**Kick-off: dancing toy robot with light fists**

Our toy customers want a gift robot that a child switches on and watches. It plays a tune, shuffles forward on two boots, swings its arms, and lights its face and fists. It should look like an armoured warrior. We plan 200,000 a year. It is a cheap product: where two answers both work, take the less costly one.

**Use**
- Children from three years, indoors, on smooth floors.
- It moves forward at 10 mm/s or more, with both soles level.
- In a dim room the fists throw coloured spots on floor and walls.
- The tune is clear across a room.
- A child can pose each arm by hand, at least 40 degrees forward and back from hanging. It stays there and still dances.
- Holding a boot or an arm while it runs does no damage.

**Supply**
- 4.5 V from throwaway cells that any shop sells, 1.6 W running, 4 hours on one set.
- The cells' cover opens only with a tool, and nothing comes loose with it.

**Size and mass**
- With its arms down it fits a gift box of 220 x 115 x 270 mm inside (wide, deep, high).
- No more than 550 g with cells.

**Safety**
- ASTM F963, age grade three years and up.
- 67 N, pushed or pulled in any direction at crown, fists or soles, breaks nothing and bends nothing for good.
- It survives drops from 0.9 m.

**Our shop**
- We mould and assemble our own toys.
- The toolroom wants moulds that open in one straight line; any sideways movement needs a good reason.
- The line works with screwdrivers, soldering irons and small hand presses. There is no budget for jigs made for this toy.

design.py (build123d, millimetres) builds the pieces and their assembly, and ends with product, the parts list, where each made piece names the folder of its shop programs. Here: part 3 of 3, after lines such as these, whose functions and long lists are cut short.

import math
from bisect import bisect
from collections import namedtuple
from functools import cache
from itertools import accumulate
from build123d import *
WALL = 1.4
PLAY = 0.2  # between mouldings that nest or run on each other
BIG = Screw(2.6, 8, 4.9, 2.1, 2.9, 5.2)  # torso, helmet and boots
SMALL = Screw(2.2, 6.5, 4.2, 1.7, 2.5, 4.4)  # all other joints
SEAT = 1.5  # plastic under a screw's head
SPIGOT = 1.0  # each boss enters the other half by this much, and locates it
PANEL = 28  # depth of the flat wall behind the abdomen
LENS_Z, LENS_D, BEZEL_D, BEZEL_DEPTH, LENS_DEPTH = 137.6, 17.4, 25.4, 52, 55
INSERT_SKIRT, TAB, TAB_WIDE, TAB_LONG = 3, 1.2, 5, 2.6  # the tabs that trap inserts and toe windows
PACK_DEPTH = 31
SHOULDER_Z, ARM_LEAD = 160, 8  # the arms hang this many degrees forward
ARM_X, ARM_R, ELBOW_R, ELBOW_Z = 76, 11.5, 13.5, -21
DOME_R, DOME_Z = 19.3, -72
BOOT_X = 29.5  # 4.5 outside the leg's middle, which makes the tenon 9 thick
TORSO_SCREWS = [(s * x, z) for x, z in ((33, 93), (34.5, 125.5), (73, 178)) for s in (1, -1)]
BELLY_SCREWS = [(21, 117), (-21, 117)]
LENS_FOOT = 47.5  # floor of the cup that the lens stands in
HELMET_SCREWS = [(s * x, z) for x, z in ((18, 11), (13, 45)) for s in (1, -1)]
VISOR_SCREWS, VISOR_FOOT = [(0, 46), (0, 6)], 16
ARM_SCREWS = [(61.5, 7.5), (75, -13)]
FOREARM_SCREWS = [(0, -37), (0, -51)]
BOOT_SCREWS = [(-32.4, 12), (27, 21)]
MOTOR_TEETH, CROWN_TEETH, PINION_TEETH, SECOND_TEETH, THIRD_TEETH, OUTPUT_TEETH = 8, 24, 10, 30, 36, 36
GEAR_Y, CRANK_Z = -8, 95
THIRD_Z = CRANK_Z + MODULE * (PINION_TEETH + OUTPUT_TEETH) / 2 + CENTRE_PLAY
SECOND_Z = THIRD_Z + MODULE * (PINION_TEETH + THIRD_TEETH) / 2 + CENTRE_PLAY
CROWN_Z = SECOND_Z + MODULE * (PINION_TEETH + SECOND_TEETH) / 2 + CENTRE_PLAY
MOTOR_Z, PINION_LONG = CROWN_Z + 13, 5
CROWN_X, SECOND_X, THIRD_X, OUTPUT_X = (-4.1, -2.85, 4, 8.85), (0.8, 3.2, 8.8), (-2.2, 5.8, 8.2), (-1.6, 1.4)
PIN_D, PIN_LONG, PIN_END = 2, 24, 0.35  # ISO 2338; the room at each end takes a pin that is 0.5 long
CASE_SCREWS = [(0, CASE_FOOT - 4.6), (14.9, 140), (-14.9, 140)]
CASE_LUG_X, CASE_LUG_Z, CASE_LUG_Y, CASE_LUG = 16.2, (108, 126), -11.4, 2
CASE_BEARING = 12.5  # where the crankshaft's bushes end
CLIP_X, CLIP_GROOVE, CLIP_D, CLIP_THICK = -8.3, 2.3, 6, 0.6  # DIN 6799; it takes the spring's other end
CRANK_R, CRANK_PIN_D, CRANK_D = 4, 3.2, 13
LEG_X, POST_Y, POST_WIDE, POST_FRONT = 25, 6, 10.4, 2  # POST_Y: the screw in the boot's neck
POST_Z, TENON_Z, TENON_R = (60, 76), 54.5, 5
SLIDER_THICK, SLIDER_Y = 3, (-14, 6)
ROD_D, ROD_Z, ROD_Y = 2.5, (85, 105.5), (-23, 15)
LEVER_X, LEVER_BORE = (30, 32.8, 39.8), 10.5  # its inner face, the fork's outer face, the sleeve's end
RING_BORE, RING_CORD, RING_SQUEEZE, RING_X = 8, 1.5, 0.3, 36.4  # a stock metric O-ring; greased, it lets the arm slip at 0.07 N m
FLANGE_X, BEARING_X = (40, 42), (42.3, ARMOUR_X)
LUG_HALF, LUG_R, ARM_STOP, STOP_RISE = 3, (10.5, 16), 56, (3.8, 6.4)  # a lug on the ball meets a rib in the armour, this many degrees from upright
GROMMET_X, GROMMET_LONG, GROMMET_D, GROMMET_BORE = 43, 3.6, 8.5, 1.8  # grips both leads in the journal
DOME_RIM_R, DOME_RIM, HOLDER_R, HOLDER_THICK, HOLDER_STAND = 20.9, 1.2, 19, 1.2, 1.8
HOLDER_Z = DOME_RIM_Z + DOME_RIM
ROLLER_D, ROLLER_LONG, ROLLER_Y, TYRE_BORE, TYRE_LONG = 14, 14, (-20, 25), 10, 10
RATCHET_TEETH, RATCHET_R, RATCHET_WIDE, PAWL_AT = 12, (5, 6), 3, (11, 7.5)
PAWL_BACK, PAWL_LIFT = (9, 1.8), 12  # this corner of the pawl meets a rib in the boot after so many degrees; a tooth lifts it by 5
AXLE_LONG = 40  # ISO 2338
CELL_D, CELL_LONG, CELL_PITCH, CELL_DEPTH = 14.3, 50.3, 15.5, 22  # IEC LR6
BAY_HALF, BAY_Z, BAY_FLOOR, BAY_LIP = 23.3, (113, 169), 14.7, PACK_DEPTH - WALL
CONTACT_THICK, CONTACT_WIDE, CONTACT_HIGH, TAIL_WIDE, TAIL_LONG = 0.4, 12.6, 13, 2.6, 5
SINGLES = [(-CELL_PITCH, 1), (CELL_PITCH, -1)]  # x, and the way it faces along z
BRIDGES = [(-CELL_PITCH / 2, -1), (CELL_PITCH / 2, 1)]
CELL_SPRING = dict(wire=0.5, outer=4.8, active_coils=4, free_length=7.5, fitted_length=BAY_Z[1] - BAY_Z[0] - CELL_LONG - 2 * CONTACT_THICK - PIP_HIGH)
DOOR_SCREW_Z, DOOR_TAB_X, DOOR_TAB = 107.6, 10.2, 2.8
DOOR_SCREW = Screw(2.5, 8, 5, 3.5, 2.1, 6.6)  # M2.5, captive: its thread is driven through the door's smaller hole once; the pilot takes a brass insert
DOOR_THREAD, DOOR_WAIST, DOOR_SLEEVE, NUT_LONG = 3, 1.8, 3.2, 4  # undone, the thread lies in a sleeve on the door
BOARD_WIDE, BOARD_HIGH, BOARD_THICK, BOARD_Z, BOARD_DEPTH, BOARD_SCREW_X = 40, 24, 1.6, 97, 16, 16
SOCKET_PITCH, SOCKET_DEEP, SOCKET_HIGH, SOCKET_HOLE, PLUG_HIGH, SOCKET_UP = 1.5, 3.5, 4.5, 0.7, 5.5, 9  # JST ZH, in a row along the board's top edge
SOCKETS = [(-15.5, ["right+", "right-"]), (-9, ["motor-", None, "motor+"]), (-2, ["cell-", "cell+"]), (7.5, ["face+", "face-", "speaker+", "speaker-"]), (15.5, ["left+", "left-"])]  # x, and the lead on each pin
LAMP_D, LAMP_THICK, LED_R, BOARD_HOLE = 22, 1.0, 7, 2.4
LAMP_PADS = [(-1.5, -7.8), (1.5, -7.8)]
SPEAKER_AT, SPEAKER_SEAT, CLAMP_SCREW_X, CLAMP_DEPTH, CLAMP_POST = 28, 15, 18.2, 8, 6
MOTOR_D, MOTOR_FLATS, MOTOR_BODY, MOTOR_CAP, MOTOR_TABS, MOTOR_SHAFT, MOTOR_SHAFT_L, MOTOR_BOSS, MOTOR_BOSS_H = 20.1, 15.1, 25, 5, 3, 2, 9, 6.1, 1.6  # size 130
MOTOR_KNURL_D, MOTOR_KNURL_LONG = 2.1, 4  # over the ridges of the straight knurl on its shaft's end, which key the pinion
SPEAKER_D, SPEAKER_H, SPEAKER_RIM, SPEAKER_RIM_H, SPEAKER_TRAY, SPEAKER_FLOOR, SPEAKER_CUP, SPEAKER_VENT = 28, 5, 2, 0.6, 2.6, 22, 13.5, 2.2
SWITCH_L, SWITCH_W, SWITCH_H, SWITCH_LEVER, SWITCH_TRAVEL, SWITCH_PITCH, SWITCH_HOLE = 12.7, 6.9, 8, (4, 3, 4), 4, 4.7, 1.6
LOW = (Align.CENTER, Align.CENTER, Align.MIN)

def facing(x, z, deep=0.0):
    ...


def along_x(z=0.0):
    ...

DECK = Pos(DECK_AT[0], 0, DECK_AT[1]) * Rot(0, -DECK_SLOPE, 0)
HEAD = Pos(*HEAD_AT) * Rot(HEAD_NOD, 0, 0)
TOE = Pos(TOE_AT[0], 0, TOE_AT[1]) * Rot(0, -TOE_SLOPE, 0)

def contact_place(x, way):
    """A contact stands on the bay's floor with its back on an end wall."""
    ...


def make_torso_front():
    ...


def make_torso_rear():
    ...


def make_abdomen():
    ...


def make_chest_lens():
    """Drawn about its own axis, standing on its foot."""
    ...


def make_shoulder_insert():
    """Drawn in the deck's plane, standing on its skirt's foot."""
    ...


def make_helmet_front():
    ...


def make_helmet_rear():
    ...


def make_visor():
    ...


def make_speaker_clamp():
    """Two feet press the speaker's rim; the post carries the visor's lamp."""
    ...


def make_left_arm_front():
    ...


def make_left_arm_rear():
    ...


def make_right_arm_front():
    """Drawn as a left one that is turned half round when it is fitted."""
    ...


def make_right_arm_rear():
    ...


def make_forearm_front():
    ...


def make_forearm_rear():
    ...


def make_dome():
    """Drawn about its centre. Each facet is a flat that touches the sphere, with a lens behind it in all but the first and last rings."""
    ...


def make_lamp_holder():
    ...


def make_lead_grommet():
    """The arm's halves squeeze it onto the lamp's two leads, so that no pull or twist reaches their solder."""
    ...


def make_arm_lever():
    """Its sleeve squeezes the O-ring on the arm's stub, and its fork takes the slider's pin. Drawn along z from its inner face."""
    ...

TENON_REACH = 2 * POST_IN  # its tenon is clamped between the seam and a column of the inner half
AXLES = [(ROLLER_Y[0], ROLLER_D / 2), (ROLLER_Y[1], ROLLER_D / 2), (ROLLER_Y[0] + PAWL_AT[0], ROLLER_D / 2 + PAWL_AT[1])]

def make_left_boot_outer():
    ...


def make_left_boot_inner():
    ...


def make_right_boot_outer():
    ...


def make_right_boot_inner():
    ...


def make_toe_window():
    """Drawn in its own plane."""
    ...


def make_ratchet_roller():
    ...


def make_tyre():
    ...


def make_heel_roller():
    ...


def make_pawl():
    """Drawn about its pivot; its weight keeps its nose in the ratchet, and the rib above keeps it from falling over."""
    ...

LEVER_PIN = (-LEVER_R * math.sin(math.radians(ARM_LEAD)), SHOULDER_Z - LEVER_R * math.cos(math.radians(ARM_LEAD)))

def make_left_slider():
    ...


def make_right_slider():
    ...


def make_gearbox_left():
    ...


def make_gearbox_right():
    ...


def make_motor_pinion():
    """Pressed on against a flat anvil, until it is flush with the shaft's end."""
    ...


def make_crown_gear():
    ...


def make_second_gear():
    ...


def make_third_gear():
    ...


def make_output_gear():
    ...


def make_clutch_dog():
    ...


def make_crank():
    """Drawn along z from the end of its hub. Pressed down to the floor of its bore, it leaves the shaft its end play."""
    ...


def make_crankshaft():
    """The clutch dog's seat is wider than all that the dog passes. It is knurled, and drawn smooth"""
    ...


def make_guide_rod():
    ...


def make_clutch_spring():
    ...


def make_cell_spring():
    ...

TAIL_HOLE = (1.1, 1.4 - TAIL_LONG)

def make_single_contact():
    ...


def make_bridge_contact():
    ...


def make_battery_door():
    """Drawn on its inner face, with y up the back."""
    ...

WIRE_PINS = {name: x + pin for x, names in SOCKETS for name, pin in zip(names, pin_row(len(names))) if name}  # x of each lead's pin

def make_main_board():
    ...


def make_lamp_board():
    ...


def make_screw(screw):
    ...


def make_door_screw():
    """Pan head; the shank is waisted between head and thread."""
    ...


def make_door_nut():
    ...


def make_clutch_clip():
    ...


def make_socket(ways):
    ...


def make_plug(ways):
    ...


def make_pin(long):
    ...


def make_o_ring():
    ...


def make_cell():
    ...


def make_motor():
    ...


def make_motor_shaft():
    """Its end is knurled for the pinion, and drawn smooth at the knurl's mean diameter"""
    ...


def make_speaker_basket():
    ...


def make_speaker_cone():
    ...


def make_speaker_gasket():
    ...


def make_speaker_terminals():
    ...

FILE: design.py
def make_switch_body():
    with BuildPart() as switch:
        Box(SWITCH_L, SWITCH_W, SWITCH_H, align=LOW)
        with Locations((0, 0, SWITCH_H)):
            Box(SWITCH_LEVER[0] + SWITCH_TRAVEL + 0.2, SWITCH_LEVER[1] + 0.2, 2, mode=Mode.SUBTRACT)
        with Locations((0, 0, -1.2)), GridLocations(SWITCH_PITCH, 0, 3, 1):
            Box(1.2, 0.4, 4)
    return switch.part


def make_switch_lever():
    with BuildPart() as lever:
        with Locations((-SWITCH_TRAVEL / 2, 0, SWITCH_H - 0.95)):
            Box(*SWITCH_LEVER[:2], SWITCH_LEVER[2] + 0.95, align=LOW)
    return lever.part


# ================================================================ assembly
SIDES = (1, -1)  # left, right
ARM = Pos(0, 0, SHOULDER_Z) * Rot(-ARM_LEAD, 0, 0)
HEAD_SEAT = SPIGOT + SEAT
LAMP_Z = HOLDER_Z + HOLDER_THICK + HOLDER_STAND + LAMP_THICK
BOARD_FACE = BOARD_DEPTH - BOARD_THICK
SOCKET_Z = BOARD_Z + SOCKET_UP
WAYS = {ways: [x for x, names in SOCKETS if len(names) == ways] for ways in (2, 3, 4)}  # x of the sockets of each size
PLUGS = [f"{ways}-way %s-{k}" for ways, places in WAYS.items() for k in range(1, len(places) + 1)]


def to_rear(x, y, z):
    return Plane((x, y, z), x_dir=(-1, 0, 0), z_dir=(0, 1, 0)).location


def to_front(x, y, z):
    return facing(x, z, -y).location


def to_side(side, x, y, z):
    return Pos(x, y, z) * Rot(0, side * 90, 0)


def turned_for(side):
    return Rot(0, 0, 0 if side > 0 else 180)


def boot_place(side):
    return Pos(side * BOOT_X, 0, 0) * Rot(0, 0, 90)


def axle_place(side, k):
    return Pos(side * BOOT_X, *AXLES[k]) * along_x().location


def lead(colour, points):
    """A 28 AWG lead through (body, point) pairs."""
    spots = [Vector(p) for _, p in points]
    ways = [((b - a).normalized() if b != a else Vector()) + ((c - b).normalized() if c != b else Vector()) for a, b, c in zip(spots[:1] + spots, spots, spots[1:] + spots[-1:])]
    return {"d": 0.9, "finish": f"{colour} plastic", "through": [[on, [round(v, 2) for v in p], [round(v, 3) for v in way.normalized()]] for (on, _), p, way in zip(points, spots, ways)]}


def from_plug(name):
    """Out of a plug on the main board, and round toward the top."""
    x, y = WIRE_PINS[name], BOARD_FACE - PLUG_HIGH
    return [("torso", p) for p in ((x, y, SOCKET_Z), (x, y - 2.9, SOCKET_Z + 3))]


def from_board(name, top, aside=0.0):
    """Up between the gearbox, the bay and the two fences."""
    return from_plug(name) + [("torso", (WIRE_PINS[name] + aside, 7.5, z)) for z in (SOCKET_Z + 22, top)]


def head_lead(name, x, colour, end):
    inside = [(x, -2, -10), (x, -2, 0), *end]
    return lead(colour, from_board(name, 164) + [("torso", ((WIRE_PINS[name] + x) / 2, 4, 170.2)), ("torso", (x, -2.5, 170.4))] + [("torso", (HEAD * Pos(p)).position) for p in inside])


def hand_lead(pad, side, way, colour):
    arm, o = "left arm" if side > 0 else "right arm", 0.55 * way
    x, y = LAMP_PADS[way > 0]
    inside = [(28, o, 0), (40, o, 0), (48, o, 0), (55, o, 0), (63.5, o, -5), (69, o, -15), (73.4, o, -24), (72.6, o, -29.5), (69.5, o, -37), (69.5, o - 2, -49)]
    places = [(side * a, b, c) for a, b, c in inside] + [(side * ARM_X + x, y, LAMP_Z + 4), (side * ARM_X + x, y, LAMP_Z)]
    slack = [("torso", (side * 17 - o, 4 + o, 156)), ("torso", (side * 22, o, SHOULDER_Z))]
    return lead(colour, from_board(pad, 146) + slack + [(arm, (ARM * Pos(p)).position) for p in places])


def leads():
    tail, tag, lamp = BAY_FLOOR + TAIL_HOLE[1] + 0.9, MOTOR_Z + MOTOR_BODY + MOTOR_TABS - 0.4, CLAMP_DEPTH - CLAMP_POST
    strip, rear_tag, front_tag = SPEAKER_SEAT - SPEAKER_TRAY - 1.2, GEAR_Y + 0.33 * MOTOR_D, GEAR_Y - 0.33 * MOTOR_D
    on_torso = lambda *points: [("torso", p) for p in points]
    return [
        lead("black", from_plug("cell-") + on_torso((-5, 9.6, 118), (-11, 10.6, 120), (-CELL_PITCH, tail, 116.5), (-CELL_PITCH, tail, BAY_Z[0] + CONTACT_THICK))),
        lead("red", from_plug("cell+") + on_torso((2, 10.4, 118), (14, 11, 126), (18, 11, 138), (18, 11, 158), (CELL_PITCH, tail, 165), (CELL_PITCH, tail, BAY_Z[1] - CONTACT_THICK))),
        lead("red", from_board("motor+", 163, -0.6) + on_torso((-7.5, 4.5, tag), (-4.5, rear_tag, tag), (-0.6, rear_tag, tag))),
        lead("blue", from_board("motor-", 163) + on_torso((-11, 2.5, tag), (-10.5, -9, tag), (-4.5, front_tag, tag), (-0.6, front_tag, tag))),
        *[head_lead(name, lane, colour, [(x, 4, 10), (x, lamp + 4.4, SPEAKER_AT + y - 3.5), (x, lamp, SPEAKER_AT + y)]) for name, lane, colour, (x, y) in zip(("face+", "face-"), (-1.5, 0.5), ("red", "black"), LAMP_PADS)],
        *[head_lead(name, lane, "yellow", [(x + 4, 5, 8), (x + 1, 8, 15), (x, strip, SPEAKER_AT - 8.9)]) for name, lane, x in (("speaker+", 2.5, -1.3), ("speaker-", 4.5, 1.3))],
        *[hand_lead(f"{name}{sign}", side, way, colour) for name, side in (("left", 1), ("right", -1)) for sign, way, colour in (("+", 1, "red"), ("-", -1, "black"))],
    ]


def copies(name, first, last=None):
    return [f"{name}-{k}" for k in range(first, (last or first) + 1)]


def put(names, way=None, travel=None):
    return {"put": names if isinstance(names, list) else [names], **({"from": list(way), "travel": travel} if way else {})}


REAR, FRONT, UP = (0, 1, 0), (0, -1, 0), (0, 0, 1)


def tilted(place, way):
    return tuple(round(v, 5) for v in (place * Pos(way)).position - place.position)


def arm_steps(k, side, hand):
    rear, front, up = (tilted(ARM, way) for way in (REAR, FRONT, UP))
    return [
        {"group": f"{hand} lamp", "steps": [put(f"Lamp holder-{k}"), put(f"Lamp board-{k}", up, 10), put(f"Lamp screw-{k}", up, 10), put(f"Dome-{k}", tilted(ARM, (0, 0, -1)), 25)]},
        {"group": f"{hand} arm", "steps": [
            put(f"{hand} arm front-1"), put(f"Lead grommet-{k}", rear, 15), put(f"{hand} arm rear-1", rear, 10), put(copies("Arm screw", 2 * k - 1, 2 * k), rear, 25),
            put(f"Forearm front-{k}", front, 20), put(f"@{hand} lamp", rear, 45), put(f"Forearm rear-{k}", rear, 30), put(copies("Forearm screw", 2 * k - 1, 2 * k), rear, 25),
            put(f"Friction ring-{k}", (-side, 0, 0), 12), put(f"Arm lever-{k}", (-side, 0, 0), 15)]}]


def leg_steps(k, side, hand):
    inward = (-side, 0, 0)
    return [
        {"group": f"{hand} roller", "steps": [put(f"Ratchet roller-{k}"), put(f"Tyre-{k}", (-1, 0, 0), 15)]},
        {"group": f"{hand} leg", "steps": [
            put(f"{hand} boot outer-1"), put(copies("Axle", 3 * k - 2, 3 * k), inward, 45), put(f"@{hand} roller", inward, 35), put(f"Heel roller-{k}", inward, 35), put(f"Pawl-{k}", inward, 35),
            put(f"Toe window-{k}", inward, 40), put(f"{hand} slider-1", inward, 25), put(f"{hand} boot inner-1", inward, 30), put(copies("Boot screw", 3 * k - 2, 3 * k), inward, 30)]}]


def limb_steps(k, side, hand):
    """A leg comes down beside its crank, slides onto the pin, and is pinned by its two rods.
    An arm's fork is hooked over the slider's pin, and the arm swings about that into its half bearing."""
    swing = 35
    along_fork = tilted(Rot(-ARM_LEAD - swing, 0, 0), (0, 0, 6))
    return [
        {"put": [f"@{hand} leg"], "path": [[side * (SLIDER_THICK + PLAY), 0, 0], [0, 90, 0]]}, put(copies("Guide rod", 2 * k - 1, 2 * k), REAR, 45),
        {"put": [f"@{hand} arm"], "turn": {"at": [side * LEVER_X[0], *LEVER_PIN], "axis": [1, 0, 0], "angle": -swing}, "path": [along_fork, [0, 90, 0]]}]


def order():
    left, right, nape = (1, 0, 0), (-1, 0, 0), tilted(HEAD, REAR)
    face = tilted(HEAD, FRONT)
    return [
        {"group": "motor", "steps": [put(["Motor-1", "Motor shaft-1"]), put("Motor pinion-1", (0, 0, -1), 10)]},
        {"group": "clutch", "steps": [put("Crankshaft-1"), put("Clutch dog-1", right, 30), put("Output gear-1", right, 25), put("Clutch spring-1", right, 25), put("Clutch clip-1", UP, 8)]},
        *arm_steps(1, 1, "Left"), *arm_steps(2, -1, "Right"), *leg_steps(1, 1, "Left"), *leg_steps(2, -1, "Right"),
        {"group": "works", "steps": [  # gears, bushes and clutch are greased
            put("Gearbox right-1"), put(copies("Gear pin", 1, 3), left, 25), put("Crown gear-1", left, 20), put("@motor", left, 20), put("Second gear-1", left, 20), put("@clutch", left, 30), put("Third gear-1", left, 30),
            put("Gearbox left-1", left, 25), put(copies("Gearbox screw", 1, 3), left, 20), put("Crank-1", left, 12), put("Crank-2", right, 12)]},
        {"group": "nape", "steps": [put("Helmet rear-1"), put([f"Speaker {part}-1" for part in ("basket", "cone", "gasket", "terminals")], face, 25), put("Speaker clamp-1", face, 25), put(copies("Clamp screw", 1, 2), face, 20), put("Lamp board-3", face, 10), put("Lamp screw-3", face, 12)]},
        {"group": "head", "steps": [put("Helmet front-1"), put("Visor-1", nape, 40), put(copies("Visor screw", 1, 2), nape, 30), put("@nape", nape, 15), put(copies("Helmet screw", 1, 4), nape, 30)]},
        {"group": "board", "steps": [put(["Switch body-1", "Switch lever-1"]), put("Main board-1", FRONT, 8), put([name % "socket" for name in PLUGS], FRONT, 8)]},
        {"group": "minus contact", "steps": [put("Single contact-1"), put("Cell spring-1", UP, 5)]},
        {"group": "top bridge", "steps": [put("Bridge contact-1"), put("Cell spring-2", (0, 0, -1), 5)]},
        {"group": "low bridge", "steps": [put("Bridge contact-2"), put("Cell spring-3", UP, 5)]},
        {"group": "back", "steps": [
            put("Torso rear-1"), put("Door nut-1", REAR, 12), put("@minus contact", REAR, 25), put("@top bridge", REAR, 25), put("@low bridge", REAR, 25), put("Single contact-2", REAR, 25),
            put("@board", FRONT, 30), put(copies("Board screw", 1, 2), FRONT, 25),
            put([name % "plug" for name in PLUGS], FRONT, 20)]},  # the cells' plug first; the others just before closing, with the back held open at the neck like a lid
        # The front shell lies face down, and takes one unit at a time.
        put("Torso front-1"), put("Chest lens-1", FRONT, 12), put("Lens screw-1", REAR, 60), put("Abdomen-1", FRONT, 55), put(copies("Abdomen screw", 1, 2), REAR, 40),
        put("@works", REAR, 90), put(copies("Lug screw", 1, 4), REAR, 40), *limb_steps(1, 1, "Left"), *limb_steps(2, -1, "Right"),
        {"put": copies("Shoulder insert", 1, 2), "path": [[0, 6, 0], [0, 0, 20]]}, put("@head", nape, 45),
        put("@back", REAR, 30), put(copies("Torso screw", 1, 6), REAR, 35), put(copies("Cell", 1, 3), REAR, 20),
        {"put": ["Battery door-1"], "path": [[0, 0, -2.7], [0, 10, 0]]}, put("Door screw-1", REAR, 12)]


def leg_joints(hand, side):
    x = side * BOOT_X
    return [
        {"name": f"{hand} leg", "type": "slide", "on": "torso", "moves": f"{hand} leg", "at": [side * LEG_X, GEAR_Y, ROD_Z[0]], "axis": [0, 1, 0], "range": [-CRANK_R, CRANK_R]},
        *[{"name": f"{hand} {part}", "type": "hinge", "on": f"{hand} leg", "moves": f"{hand} {part}", "at": [x, *at], "axis": [1, 0, 0], **more} for part, at, more in zip(("toe roller", "heel roller", "pawl"), AXLES, ({}, {}, {"range": [-PAWL_LIFT, 1]}))]]


def arm_joints(hand, side, k):
    axis = {"type": "hinge", "at": [side * BEARING_X[0], 0, SHOULDER_Z], "axis": [1, 0, 0]}
    return [
        {"name": f"{hand} shoulder", "on": "torso", "moves": f"{hand} lever", "range": [-15, 15], **axis},
        {"name": f"{hand} arm pose", "on": f"{hand} lever", "moves": f"{hand} arm", "range": [ARM_LEAD - ARM_STOP, ARM_LEAD + ARM_STOP], "holds_by": [f"Friction ring-{k}", f"Arm lever-{k}"], **axis}]


if __name__ == "__main__":
    big, small, axle, gear_pin, rod = make_screw(BIG), make_screw(SMALL), make_pin(AXLE_LONG), make_pin(PIN_LONG), make_guide_rod()
    insert, lever, forearm_front, forearm_rear, dome, holder, lamp = make_shoulder_insert(), make_arm_lever(), make_forearm_front(), make_forearm_rear(), make_dome(), make_lamp_holder(), make_lamp_board()
    window, roller, tyre, heel, pawl, crank = make_toe_window(), make_ratchet_roller(), make_tyre(), make_heel_roller(), make_pawl(), make_crank()
    o_ring, grommet, cell, spring, single, bridge = make_o_ring(), make_lead_grommet(), make_cell(), make_cell_spring(), make_single_contact(), make_bridge_contact()
    speaker_place = HEAD * to_rear(0, SPEAKER_SEAT, SPEAKER_AT)
    motor_place = Pos(0, GEAR_Y, MOTOR_Z) * Rot(0, 0, 90) * Rot(180, 0, 0)
    sockets, plugs = ({ways: make(ways) for ways in WAYS} for make in (make_socket, make_plug))
    low, high, gap = BAY_Z[0] + CONTACT_THICK, BAY_Z[1] - CONTACT_THICK, CELL_SPRING["fitted_length"]
    assembly = Compound(children=[
        Location() * make_torso_front(),  # Torso front-1
        Location() * make_torso_rear(),  # Torso rear-1
        Location() * make_abdomen(),  # Abdomen-1
        to_front(0, -LENS_FOOT, LENS_Z) * make_chest_lens(),  # Chest lens-1
        *[turned_for(s) * DECK * Pos(0, 0, -INSERT_SKIRT) * insert for s in SIDES],  # Shoulder insert
        *[to_rear(x, HEAD_SEAT, z) * big for x, z in TORSO_SCREWS],  # Torso screw
        *[to_rear(x, WALL - PANEL, z) * small for x, z in BELLY_SCREWS],  # Abdomen screw
        to_rear(0, WALL - LENS_FOOT, LENS_Z) * small,  # Lens screw-1
        HEAD * make_helmet_front(),  # Helmet front-1
        HEAD * make_helmet_rear(),  # Helmet rear-1
        HEAD * make_visor(),  # Visor-1
        speaker_place * make_speaker_basket(),  # Speaker basket-1
        speaker_place * make_speaker_cone(),  # Speaker cone-1
        speaker_place * make_speaker_gasket(),  # Speaker gasket-1
        speaker_place * make_speaker_terminals(),  # Speaker terminals-1
        HEAD * to_front(0, CLAMP_DEPTH, SPEAKER_AT) * make_speaker_clamp(),  # Speaker clamp-1
        *[HEAD * to_rear(x, HEAD_SEAT, z) * big for x, z in HELMET_SCREWS],  # Helmet screw
        *[HEAD * to_rear(x, -VISOR_FOOT, z) * small for x, z in VISOR_SCREWS],  # Visor screw
        *[HEAD * to_front(s * CLAMP_SCREW_X, CLAMP_DEPTH, SPEAKER_AT) * small for s in SIDES],  # Clamp screw
        ARM * make_left_arm_front(),  # Left arm front-1
        ARM * make_left_arm_rear(),  # Left arm rear-1
        ARM * turned_for(-1) * make_right_arm_front(),  # Right arm front-1
        ARM * turned_for(-1) * make_right_arm_rear(),  # Right arm rear-1
        *[ARM * turned_for(s) * Pos(LEVER_X[0], 0, 0) * along_x().location * lever for s in SIDES],  # Arm lever
        *[to_side(s, s * RING_X, 0, SHOULDER_Z) * o_ring for s in SIDES],  # Friction ring
        *[to_side(s, s * GROMMET_X, 0, SHOULDER_Z) * grommet for s in SIDES],  # Lead grommet
        *[ARM * to_rear(s * x, HEAD_SEAT, z) * small for s in SIDES for x, z in ARM_SCREWS],  # Arm screw
        *[ARM * Pos(s * ARM_X, 0, 0) * forearm_front for s in SIDES],  # Forearm front
        *[ARM * Pos(s * ARM_X, 0, 0) * forearm_rear for s in SIDES],  # Forearm rear
        *[ARM * to_rear(s * ARM_X + x, HEAD_SEAT, z) * small for s in SIDES for x, z in FOREARM_SCREWS],  # Forearm screw
        *[ARM * Pos(s * ARM_X, 0, DOME_Z) * dome for s in SIDES],  # Dome
        *[ARM * Pos(s * ARM_X, 0, HOLDER_Z) * holder for s in SIDES],  # Lamp holder
        *[ARM * Pos(s * ARM_X, 0, LAMP_Z) * Rot(0, 180, 0) * lamp for s in SIDES],  # Lamp board
        HEAD * to_front(0, CLAMP_DEPTH - CLAMP_POST, SPEAKER_AT) * lamp,  # Lamp board-3
        *[ARM * Pos(s * ARM_X, 0, LAMP_Z) * small for s in SIDES],  # Lamp screw
        HEAD * to_front(0, CLAMP_DEPTH - CLAMP_POST - LAMP_THICK, SPEAKER_AT) * small,  # Lamp screw-3
        boot_place(1) * make_left_boot_outer(),  # Left boot outer-1
        boot_place(1) * make_left_boot_inner(),  # Left boot inner-1
        boot_place(-1) * make_right_boot_outer(),  # Right boot outer-1
        boot_place(-1) * make_right_boot_inner(),  # Right boot inner-1
        *[boot_place(s) * TOE * window for s in SIDES],  # Toe window
        *[to_side(-s, s * (BOOT_X - HEAD_SEAT - reach), y, z) * big for s in SIDES for (y, z), reach in zip([*BOOT_SCREWS, (POST_Y, TENON_Z)], (0, 0, TENON_REACH))],  # Boot screw
        *[axle_place(s, k) * Pos(0, 0, -AXLE_LONG / 2) * axle for s in SIDES for k in range(3)],  # Axle
        *[axle_place(s, 0) * roller for s in SIDES],  # Ratchet roller
        *[axle_place(s, 0) * Pos(0, 0, ROLLER_LONG / 2 - RATCHET_WIDE - TYRE_LONG) * tyre for s in SIDES],  # Tyre
        *[axle_place(s, 1) * heel for s in SIDES],  # Heel roller
        *[axle_place(s, 2) * pawl for s in SIDES],  # Pawl
        Pos(LEG_X, 0, 0) * Rot(0, 0, 90) * make_left_slider(),  # Left slider-1
        Pos(-LEG_X, 0, 0) * Rot(0, 0, 90) * make_right_slider(),  # Right slider-1
        *[to_rear(s * LEG_X, 0, z) * rod for s in SIDES for z in ROD_Z],  # Guide rod
        Pos(0, GEAR_Y, 0) * Rot(0, 0, 90) * make_gearbox_left(),  # Gearbox left-1
        Pos(0, GEAR_Y, 0) * Rot(0, 0, -90) * make_gearbox_right(),  # Gearbox right-1
        *[to_side(1, HEAD_SEAT, GEAR_Y + y, z) * small for y, z in CASE_SCREWS],  # Gearbox screw
        *[to_rear(s * CASE_LUG_X, GEAR_Y + CASE_LUG_Y + CASE_LUG, z) * small for s in SIDES for z in CASE_LUG_Z],  # Lug screw
        motor_place * make_motor(),  # Motor-1
        motor_place * make_motor_shaft(),  # Motor shaft-1
        Pos(0, GEAR_Y, MOTOR_Z - MOTOR_SHAFT_L) * make_motor_pinion(),  # Motor pinion-1
        to_side(1, 0, GEAR_Y, CROWN_Z) * make_crown_gear(),  # Crown gear-1
        to_side(1, 0, GEAR_Y, SECOND_Z) * make_second_gear(),  # Second gear-1
        to_side(1, 0, GEAR_Y, THIRD_Z) * make_third_gear(),  # Third gear-1
        *[to_side(1, -PIN_LONG / 2, GEAR_Y, z) * gear_pin for z in (CROWN_Z, SECOND_Z, THIRD_Z)],  # Gear pin
        to_side(1, 0, GEAR_Y, CRANK_Z) * make_crankshaft(),  # Crankshaft-1
        to_side(1, CLIP_X, GEAR_Y, CRANK_Z) * make_clutch_clip(),  # Clutch clip-1
        to_side(1, CLIP_X + CLIP_THICK, GEAR_Y, CRANK_Z) * make_clutch_spring(),  # Clutch spring-1
        to_side(1, OUTPUT_X[1], GEAR_Y, CRANK_Z) * make_output_gear(),  # Output gear-1
        to_side(1, OUTPUT_X[1], GEAR_Y, CRANK_Z) * make_clutch_dog(),  # Clutch dog-1
        *[to_side(s, s * (CASE_BEARING + PLAY), GEAR_Y, CRANK_Z) * crank for s in SIDES],  # Crank
        to_rear(0, BOARD_FACE, BOARD_Z) * make_main_board(),  # Main board-1
        to_rear(0, BOARD_DEPTH, BOARD_Z) * make_switch_body(),  # Switch body-1
        to_rear(0, BOARD_DEPTH, BOARD_Z) * make_switch_lever(),  # Switch lever-1
        *[to_front(s * BOARD_SCREW_X, BOARD_FACE, BOARD_Z) * small for s in SIDES],  # Board screw
        *[to_front(x, BOARD_FACE, SOCKET_Z) * sockets[2] for x in WAYS[2]],  # 2-way socket
        *[to_front(x, BOARD_FACE, SOCKET_Z) * plugs[2] for x in WAYS[2]],  # 2-way plug
        *[to_front(x, BOARD_FACE, SOCKET_Z) * sockets[3] for x in WAYS[3]],  # 3-way socket
        *[to_front(x, BOARD_FACE, SOCKET_Z) * plugs[3] for x in WAYS[3]],  # 3-way plug
        *[to_front(x, BOARD_FACE, SOCKET_Z) * sockets[4] for x in WAYS[4]],  # 4-way socket
        *[to_front(x, BOARD_FACE, SOCKET_Z) * plugs[4] for x in WAYS[4]],  # 4-way plug
        *[contact_place(x, way) * single for x, way in SINGLES],  # Single contact
        *[contact_place(x, way) * bridge for x, way in BRIDGES],  # Bridge contact
        *[Pos(k * CELL_PITCH, CELL_DEPTH, low if k else high - gap) * spring for k in (-1, 0, 1)],  # Cell spring

        *[Pos(k * CELL_PITCH, CELL_DEPTH, low + gap if k else high - gap) * Rot(0 if k else 180, 0, 0) * cell for k in (-1, 0, 1)],  # Cell
        to_rear(0, BAY_LIP, 0) * make_battery_door(),  # Battery door-1
        to_rear(0, BAY_LIP - DOOR_SLEEVE, DOOR_SCREW_Z) * make_door_nut(),  # Door nut-1
        to_rear(0, PACK_DEPTH, DOOR_SCREW_Z) * make_door_screw(),  # Door screw-1
    ])

    BLUE, BLACK, SMOKE, WHITE = "#1496e6 plastic", "black plastic", "#101014 plastic", "white plastic"
    MADE = {
        ("ABS", BLUE): ["Torso front", "Torso rear", "Helmet front", "Helmet rear", "Left arm front", "Left arm rear", "Right arm front", "Right arm rear", "Left boot outer", "Left boot inner", "Right boot outer", "Right boot inner", "Left slider", "Right slider", "Battery door"],
        ("ABS", BLACK): ["Abdomen", "Forearm front", "Forearm rear", "Gearbox left", "Gearbox right"],
        ("ABS", "light grey plastic"): ["Lamp holder", "Speaker clamp"],
        ("PC", SMOKE): ["Visor", "Chest lens", "Shoulder insert", "Toe window"],  # smoked, so they look black; only the visor has a lamp behind it
        ("PC", "clear"): ["Dome"],
        ("acetal (POM)", WHITE): ["Crown gear", "Third gear", "Clutch dog", "Crank", "Arm lever", "Ratchet roller", "Heel roller"],
        ("PA6", WHITE): ["Motor pinion", "Second gear", "Output gear", "Pawl"],
        ("TPE", "black rubber"): ["Tyre", "Lead grommet"],
        ("cold-heading steel C10C", "nickel"): ["Crankshaft", "Guide rod"],
        ("steel DC01", "nickel"): ["Single contact", "Bridge contact"],
        ("spring steel", "steel"): ["Clutch spring"],
        ("spring steel", "nickel"): ["Cell spring"],
        ("FR4", "green"): ["Main board", "Lamp board"],
    }
    MOTOR, SWITCH = f"small brushed DC motor 130, 6 V, 12500 rpm, shaft end with straight knurl {MOTOR_KNURL_D} x {MOTOR_KNURL_LONG}", "slide switch SPDT, 12.7 x 6.9, 4 mm travel, lever 4"
    SPEAKER = "small loudspeaker 28 x 5, 8 ohm, 0.5 W"
    HANDS = (("left", 1, 1), ("right", -1, 2))
    product = {
        "name": "Dancing toy robot with light fists",
        "yearly": 200000,
        "pieces": {
            **{name: {"folder": name.lower().replace(" ", "_"), "material": material, "finish": finish, **({"set": True} if name.endswith("contact") else {})} for (material, finish), names in MADE.items() for name in names},
            **{f"{use} screw": {"bought": "TAPPING 2.6x8"} for use in ("Torso", "Helmet", "Boot")},
            **{f"{use} screw": {"bought": "TAPPING 2.2x6.5"} for use in ("Abdomen", "Lens", "Visor", "Clamp", "Arm", "Forearm", "Lamp", "Gearbox", "Lug", "Board")},
            "Door screw": {"bought": "captive pan head screw M2.5x8, waisted shank, cross recess", "material": "steel", "finish": "zinc steel", "grams": 0.42,
                           "threads": [{"male": True, "d": DOOR_SCREW.d, "pitch": 0.45, "from": [0, 0, DOOR_THREAD - DOOR_SCREW.length], "to": [0, 0, -DOOR_SCREW.length]}]},
            "Door nut": {"bought": f"INSERT M{DOOR_SCREW.d}x{NUT_LONG}"},
            "Clutch clip": {"bought": f"DIN6799 {CLIP_GROOVE}"},
            **{f"{ways}-way socket": {"bought": f"board connector JST ZH B{ways}B-ZR, keyed header, 1 A", "material": "PA6", "finish": WHITE, "grams": 0.04 * ways} for ways in WAYS},
            **{f"{ways}-way plug": {"bought": f"cable connector JST ZH ZHR-{ways}, keyed plug with crimp terminals, 1 A", "material": "PA6", "finish": WHITE, "grams": 0.04 * ways} for ways in WAYS},
            "Gear pin": {"bought": f"ISO2338 {PIN_D}x{PIN_LONG}"},
            "Axle": {"bought": f"ISO2338 {PIN_D}x{AXLE_LONG}"},
            "Friction ring": {"bought": f"ORING {RING_BORE}x{RING_CORD}"},
            "Cell": {"bought": "CELL AA"},
            "Motor": {"bought": MOTOR, "material": "steel", "finish": "zinc steel", "grams": 16.6},
            "Motor shaft": {"bought": MOTOR, "material": "steel", "finish": "steel", "grams": 0.27},
            "Speaker basket": {"bought": SPEAKER, "material": "zinc steel", "finish": "zinc steel", "grams": 5.2},
            "Speaker cone": {"bought": SPEAKER, "material": "paper or polyester film", "finish": "black", "grams": 0.16, "flexible": True},
            "Speaker gasket": {"bought": SPEAKER, "material": "grey board", "finish": "grey", "grams": 0.08},
            "Speaker terminals": {"bought": SPEAKER, "material": "epoxy board with solder pads", "finish": "green", "grams": 0.03},
            "Switch body": {"bought": SWITCH, "material": "zinc steel", "finish": "zinc steel", "grams": 1.54},
            "Switch lever": {"bought": SWITCH, "material": "pom", "finish": BLACK, "grams": 0.3},
        },
        "bodies": {
            "torso": ["Torso front-1"],
            "crank": ["Crankshaft-1", "Clutch clip-1", "Clutch spring-1", "Output gear-1", "Clutch dog-1", "Crank-1", "Crank-2"],  # the output gear is free on the shaft, and ratchets past the dog when a boot is held
            "third gear": ["Third gear-1"], "second gear": ["Second gear-1"], "crown gear": ["Crown gear-1"], "rotor": ["Motor shaft-1", "Motor pinion-1"], "switch": ["Switch lever-1"],
            **{f"{hand} {part}": names for hand, _, k in HANDS for part, names in {
                "leg": [f"{hand.title()} {p}-1" for p in ("slider", "boot outer", "boot inner")] + [f"Toe window-{k}", *copies("Axle", 3 * k - 2, 3 * k), *copies("Boot screw", 3 * k - 2, 3 * k)],
                "toe roller": [f"Ratchet roller-{k}", f"Tyre-{k}"], "heel roller": [f"Heel roller-{k}"], "pawl": [f"Pawl-{k}"], "lever": [f"Arm lever-{k}"],
                "arm": [f"{hand.title()} arm {p}-1" for p in ("front", "rear")] + [f"{p}-{k}" for p in ("Forearm front", "Forearm rear", "Dome", "Lamp holder", "Lamp board", "Lamp screw", "Friction ring", "Lead grommet")] + copies("Arm screw", 2 * k - 1, 2 * k) + copies("Forearm screw", 2 * k - 1, 2 * k),
            }.items()},
        },
        "joins": [
            ["Motor pinion-1", "Motor shaft-1", "press"], *[[part, "Crankshaft-1", "press"] for part in ("Clutch dog-1", "Crank-1", "Crank-2")],
            *[[f"Tyre-{k}", f"Ratchet roller-{k}", "press"] for k in (1, 2)], ["Switch body-1", "Main board-1", "solder"], ["Door nut-1", "Torso rear-1", "press"],
            *[join for name in PLUGS for join in ([name % "socket", "Main board-1", "solder"], [name % "plug", name % "socket", "press"])],
            *[[f"Cell spring-{k}", plate, "solder"] for k, plate in enumerate(("Single contact-1", "Bridge contact-1", "Bridge contact-2"), 1)],
        ],
        "joints": [
            *[{"name": name, "type": "hinge", "on": "torso", "moves": name, "at": [0, GEAR_Y, z], "axis": [1, 0, 0]} for name, z in (("crank", CRANK_Z), ("third gear", THIRD_Z), ("second gear", SECOND_Z), ("crown gear", CROWN_Z))],
            {"name": "rotor", "type": "hinge", "on": "torso", "moves": "rotor", "at": [0, GEAR_Y, MOTOR_Z], "axis": [0, 0, 1]},
            *[joint for hand, side, k in HANDS for joint in leg_joints(hand, side) + arm_joints(hand, side, k)],
            {"name": "switch", "type": "slide", "on": "torso", "moves": "switch", "at": [0, BOARD_DEPTH + SWITCH_H, BOARD_Z], "axis": [-1, 0, 0], "range": [0, SWITCH_TRAVEL]},
        ],
        "stops": [
            {"joint": "left pawl", "at": -PAWL_LIFT, "between": ["Pawl-1", "Left boot outer-1"]}, {"joint": "right pawl", "at": -PAWL_LIFT, "between": ["Pawl-2", "Right boot inner-1"]},
            # These act between arm and torso, so their angles hold with the lever in mid-swing
            *[{"joint": f"{hand} arm pose", "at": ARM_LEAD + way * ARM_STOP, "between": [f"{hand.title()} arm {half}-1", f"Torso {half}-1"]} for hand, _, _ in HANDS for way, half in ((1, "front"), (-1, "rear"))],
        ],
        "loops": [loop for hand, side, _ in HANDS for loop in (
            {"between": [f"{hand} leg", "crank"], "type": "slot", "at": [side * LEG_X, GEAR_Y, CRANK_Z + side * CRANK_R], "axis": [1, 0, 0], "along": [0, 0, 1]},
            {"between": [f"{hand} lever", f"{hand} leg"], "type": "slot", "at": [side * sum(LEVER_X[:2]) / 2, *LEVER_PIN], "axis": [1, 0, 0], "along": tilted(ARM, UP)})],
        "couples": [
            {"follows": "third gear", "drive": "crank", "ratio": -OUTPUT_TEETH / PINION_TEETH, "between": ["Third gear-1", "Output gear-1"]},
            {"follows": "second gear", "drive": "third gear", "ratio": -THIRD_TEETH / PINION_TEETH, "between": ["Second gear-1", "Third gear-1"]},
            {"follows": "crown gear", "drive": "second gear", "ratio": -SECOND_TEETH / PINION_TEETH, "between": ["Crown gear-1", "Second gear-1"]},
            {"follows": "rotor", "drive": "crown gear", "ratio": CROWN_TEETH / MOTOR_TEETH, "between": ["Motor pinion-1", "Crown gear-1"]},
        ],
        "followers": [{"joint": f"{hand} pawl", "between": [f"Pawl-{k}", f"Ratchet roller-{k}"], "toward": 1} for hand, _, k in HANDS],
        "rolls": {"along": [0, -1, 0], "wheels": [wheel for hand, _, k in HANDS for wheel in ([f"{hand} toe roller", f"Tyre-{k}"], [f"{hand} heel roller", f"Heel roller-{k}"])]},
        # At 4.5 V the motor idles at 9400 rpm and gives 0.55 mN m at its best; 117 : 1 at 65 %. The clutch sets the peak.
        "drives": [{"joint": "crank", "by": ["Motor-1", "Motor shaft-1"], "rated": 0.04, "peak": 0.1, "speed": 450}],
        # One rail: 4.5 V from three AA cells (2-way plug), through the slide switch (the only stop), a 0.75 A resettable fuse,
        # and a transistor that blocks reversed cells; 0.35 A running, 0.8 A at a stall. The plugs bear 1 A.
        # Motor, 0.15 A (0.55 A stalled): a transistor, a flywheel diode, and its own 0.2 A resettable fuse, which trips at 0.4 A; red and blue leads, 3-way plug.
        # Speaker, 8 ohm, 0.4 W at most: a transistor and a series resistor; yellow leads through the neck, 4-way plug.
        # Lamps, 40 mA a board, each running through red, green and blue by itself: one transistor for the visor (leads through the neck, 4-way plug), one for both fists (leads through the journals, a 2-way plug each).
        # The leads to motor, head and fists are cut 15 mm longer than drawn, and that slack lies between the fences
        "cables": leads(),
        "order": order(),
        "show": [
            {"move": {"switch": SWITCH_TRAVEL}, "seconds": 0.4}, {"light": True, "seconds": 0.4},
            {"move": {"crank": 1080, "roll": 12 * CRANK_R}, "seconds": 2.4, "steady": True},
            {"move": {"left arm pose": -36, "right arm pose": -36}, "seconds": 0.7},
            {"move": {"left arm pose": 36, "right arm pose": 0}, "seconds": 0.7},
            {"move": {"crank": 1800, "roll": 20 * CRANK_R}, "seconds": 1.6, "steady": True},
        ],
        "spec": {"size": [196, 98, 240], "grams": 480, "volts": 4.5, "watts": 1.6, "run_hours": 4},
    }
